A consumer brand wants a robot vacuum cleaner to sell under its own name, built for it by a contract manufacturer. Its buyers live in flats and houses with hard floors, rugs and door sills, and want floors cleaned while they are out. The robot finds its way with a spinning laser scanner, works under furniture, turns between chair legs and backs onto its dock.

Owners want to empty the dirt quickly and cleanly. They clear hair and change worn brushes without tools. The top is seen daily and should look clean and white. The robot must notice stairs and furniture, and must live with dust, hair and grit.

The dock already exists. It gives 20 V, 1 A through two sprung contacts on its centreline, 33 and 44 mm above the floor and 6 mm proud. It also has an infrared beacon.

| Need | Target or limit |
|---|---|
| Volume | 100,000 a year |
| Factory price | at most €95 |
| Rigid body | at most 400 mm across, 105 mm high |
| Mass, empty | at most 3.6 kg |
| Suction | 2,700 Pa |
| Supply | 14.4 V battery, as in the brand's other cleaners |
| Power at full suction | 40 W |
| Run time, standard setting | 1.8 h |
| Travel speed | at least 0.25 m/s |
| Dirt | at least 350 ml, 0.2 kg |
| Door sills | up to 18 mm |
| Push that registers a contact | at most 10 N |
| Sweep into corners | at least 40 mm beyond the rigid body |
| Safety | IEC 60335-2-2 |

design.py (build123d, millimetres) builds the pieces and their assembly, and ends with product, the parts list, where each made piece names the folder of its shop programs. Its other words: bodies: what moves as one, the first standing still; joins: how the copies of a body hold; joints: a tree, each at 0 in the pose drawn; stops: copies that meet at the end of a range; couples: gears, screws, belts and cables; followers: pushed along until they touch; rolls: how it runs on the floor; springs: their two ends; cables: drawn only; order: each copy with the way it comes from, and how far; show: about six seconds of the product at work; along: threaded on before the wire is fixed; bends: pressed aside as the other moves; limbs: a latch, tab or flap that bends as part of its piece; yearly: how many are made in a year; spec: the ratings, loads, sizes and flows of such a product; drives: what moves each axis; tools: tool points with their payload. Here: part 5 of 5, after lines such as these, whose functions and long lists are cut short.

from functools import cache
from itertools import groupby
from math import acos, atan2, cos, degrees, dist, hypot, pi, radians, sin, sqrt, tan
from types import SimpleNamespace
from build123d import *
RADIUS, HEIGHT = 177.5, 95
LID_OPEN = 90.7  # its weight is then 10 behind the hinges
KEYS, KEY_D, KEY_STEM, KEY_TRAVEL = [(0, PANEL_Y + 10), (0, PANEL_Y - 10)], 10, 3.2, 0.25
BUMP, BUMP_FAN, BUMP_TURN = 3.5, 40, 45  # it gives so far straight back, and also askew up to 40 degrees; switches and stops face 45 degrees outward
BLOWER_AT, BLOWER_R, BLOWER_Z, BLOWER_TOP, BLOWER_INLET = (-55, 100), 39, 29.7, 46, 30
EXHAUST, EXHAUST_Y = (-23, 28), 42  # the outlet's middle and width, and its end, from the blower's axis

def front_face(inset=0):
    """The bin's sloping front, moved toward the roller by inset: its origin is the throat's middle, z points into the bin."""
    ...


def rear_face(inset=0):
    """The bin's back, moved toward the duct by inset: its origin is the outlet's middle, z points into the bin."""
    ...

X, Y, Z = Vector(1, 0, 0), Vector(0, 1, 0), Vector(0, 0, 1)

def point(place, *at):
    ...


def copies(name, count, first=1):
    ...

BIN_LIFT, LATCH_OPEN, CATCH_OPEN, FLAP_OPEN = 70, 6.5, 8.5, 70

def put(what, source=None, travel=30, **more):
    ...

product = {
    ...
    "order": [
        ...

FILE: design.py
        put("Speaker-1", Z),
        *[put([f"Microswitch-{k}", f"Switch lever-{k}"], Z) for k in (1, 2)],
        put("@eye", Z), put(copies("Frame screw", 2), Z),
        put("@board", Z), put(copies("Board screw", 5), Z),
        put("@grille", Z, 40),
        put("@shell", Z, 80), put(copies("Shell screw", 8), -Z, 60),
        put("Port gasket-1", front_face().z_dir, 12), put("Port gasket-2", rear_face().z_dir, 12),
        put([f"Lidar {name}-1" for name in ("base", "bearing inner", "bearing outer", "head", "lens", "motor", "pulley", "belt")], Z, 40), put(copies("Lidar screw", 4), Z),
        put("@turret", Z), put(copies("Turret screw", 4), Z),
        put("@bumper", -Y, 200), put("Lower strip-1", -Z), put(copies("Bumper screw", 5), -Z),
        put("@bin", Z, 70), put("Cleaning tool-1", Z),
        put("@lid", Z, 45), put(copies("Hinge plate", 2), Z), put(copies("Hinge screw", 4), Z), put("Rear trim-1", Z),
        put("@roller", path=[[-5.5, 0, 0], [0, 0, -45]]), put("@guard", -Z), put("@brush", -Z),
        put("Battery pad-1", -Z), put("Battery plug-1", -Z), put("Battery-1", -Z), put("Battery hatch-1", -Z), put(copies("Hatch screw", 2), -Z),
    ],
    "show": [
        {"move": {"start key": KEY_TRAVEL}, "seconds": 0.2},
        {"move": {"start key": 0, "lidar": 360, "blower": 720, "caster": -140}, "seconds": 0.7},
        {"move": {"roll": 420, "lidar": 1800, "blower": 5040, "roller": 2880, "side brush": -1080, "caster roller": 2400}, "seconds": 2.8, "steady": True},
        {"move": {"bumper": BUMP}, "seconds": 0.2},
        {"move": {"bumper": 0, "roll": 380}, "seconds": 0.4},
        {"move": {"lid": LID_OPEN}, "seconds": 0.9},
        {"move": {"bin handle": 90, "bin latch": LATCH_OPEN}, "seconds": 0.4},
        {"move": {"bin": BIN_LIFT}, "seconds": 0.7},
    ],
    "spec": {
        "grams": 3200,
        "size": [2 * RADIUS, 2 * RADIUS, HEIGHT], "volts": 14.4, "watts": 40, "run_hours": 1.8,  # 40 W at full suction; 1.8 h at the standard 25 W
        "flows": [{"of": "air", "bar": 0.027, "in": point(front_face().location, 0, 0, -2), "out": [BLOWER_AT[0] + EXHAUST[0], BLOWER_AT[1] + EXHAUST_Y - 4, (BLOWER_Z + BLOWER_TOP) / 2], "open": {"flap": FLAP_OPEN}}],
    },
}
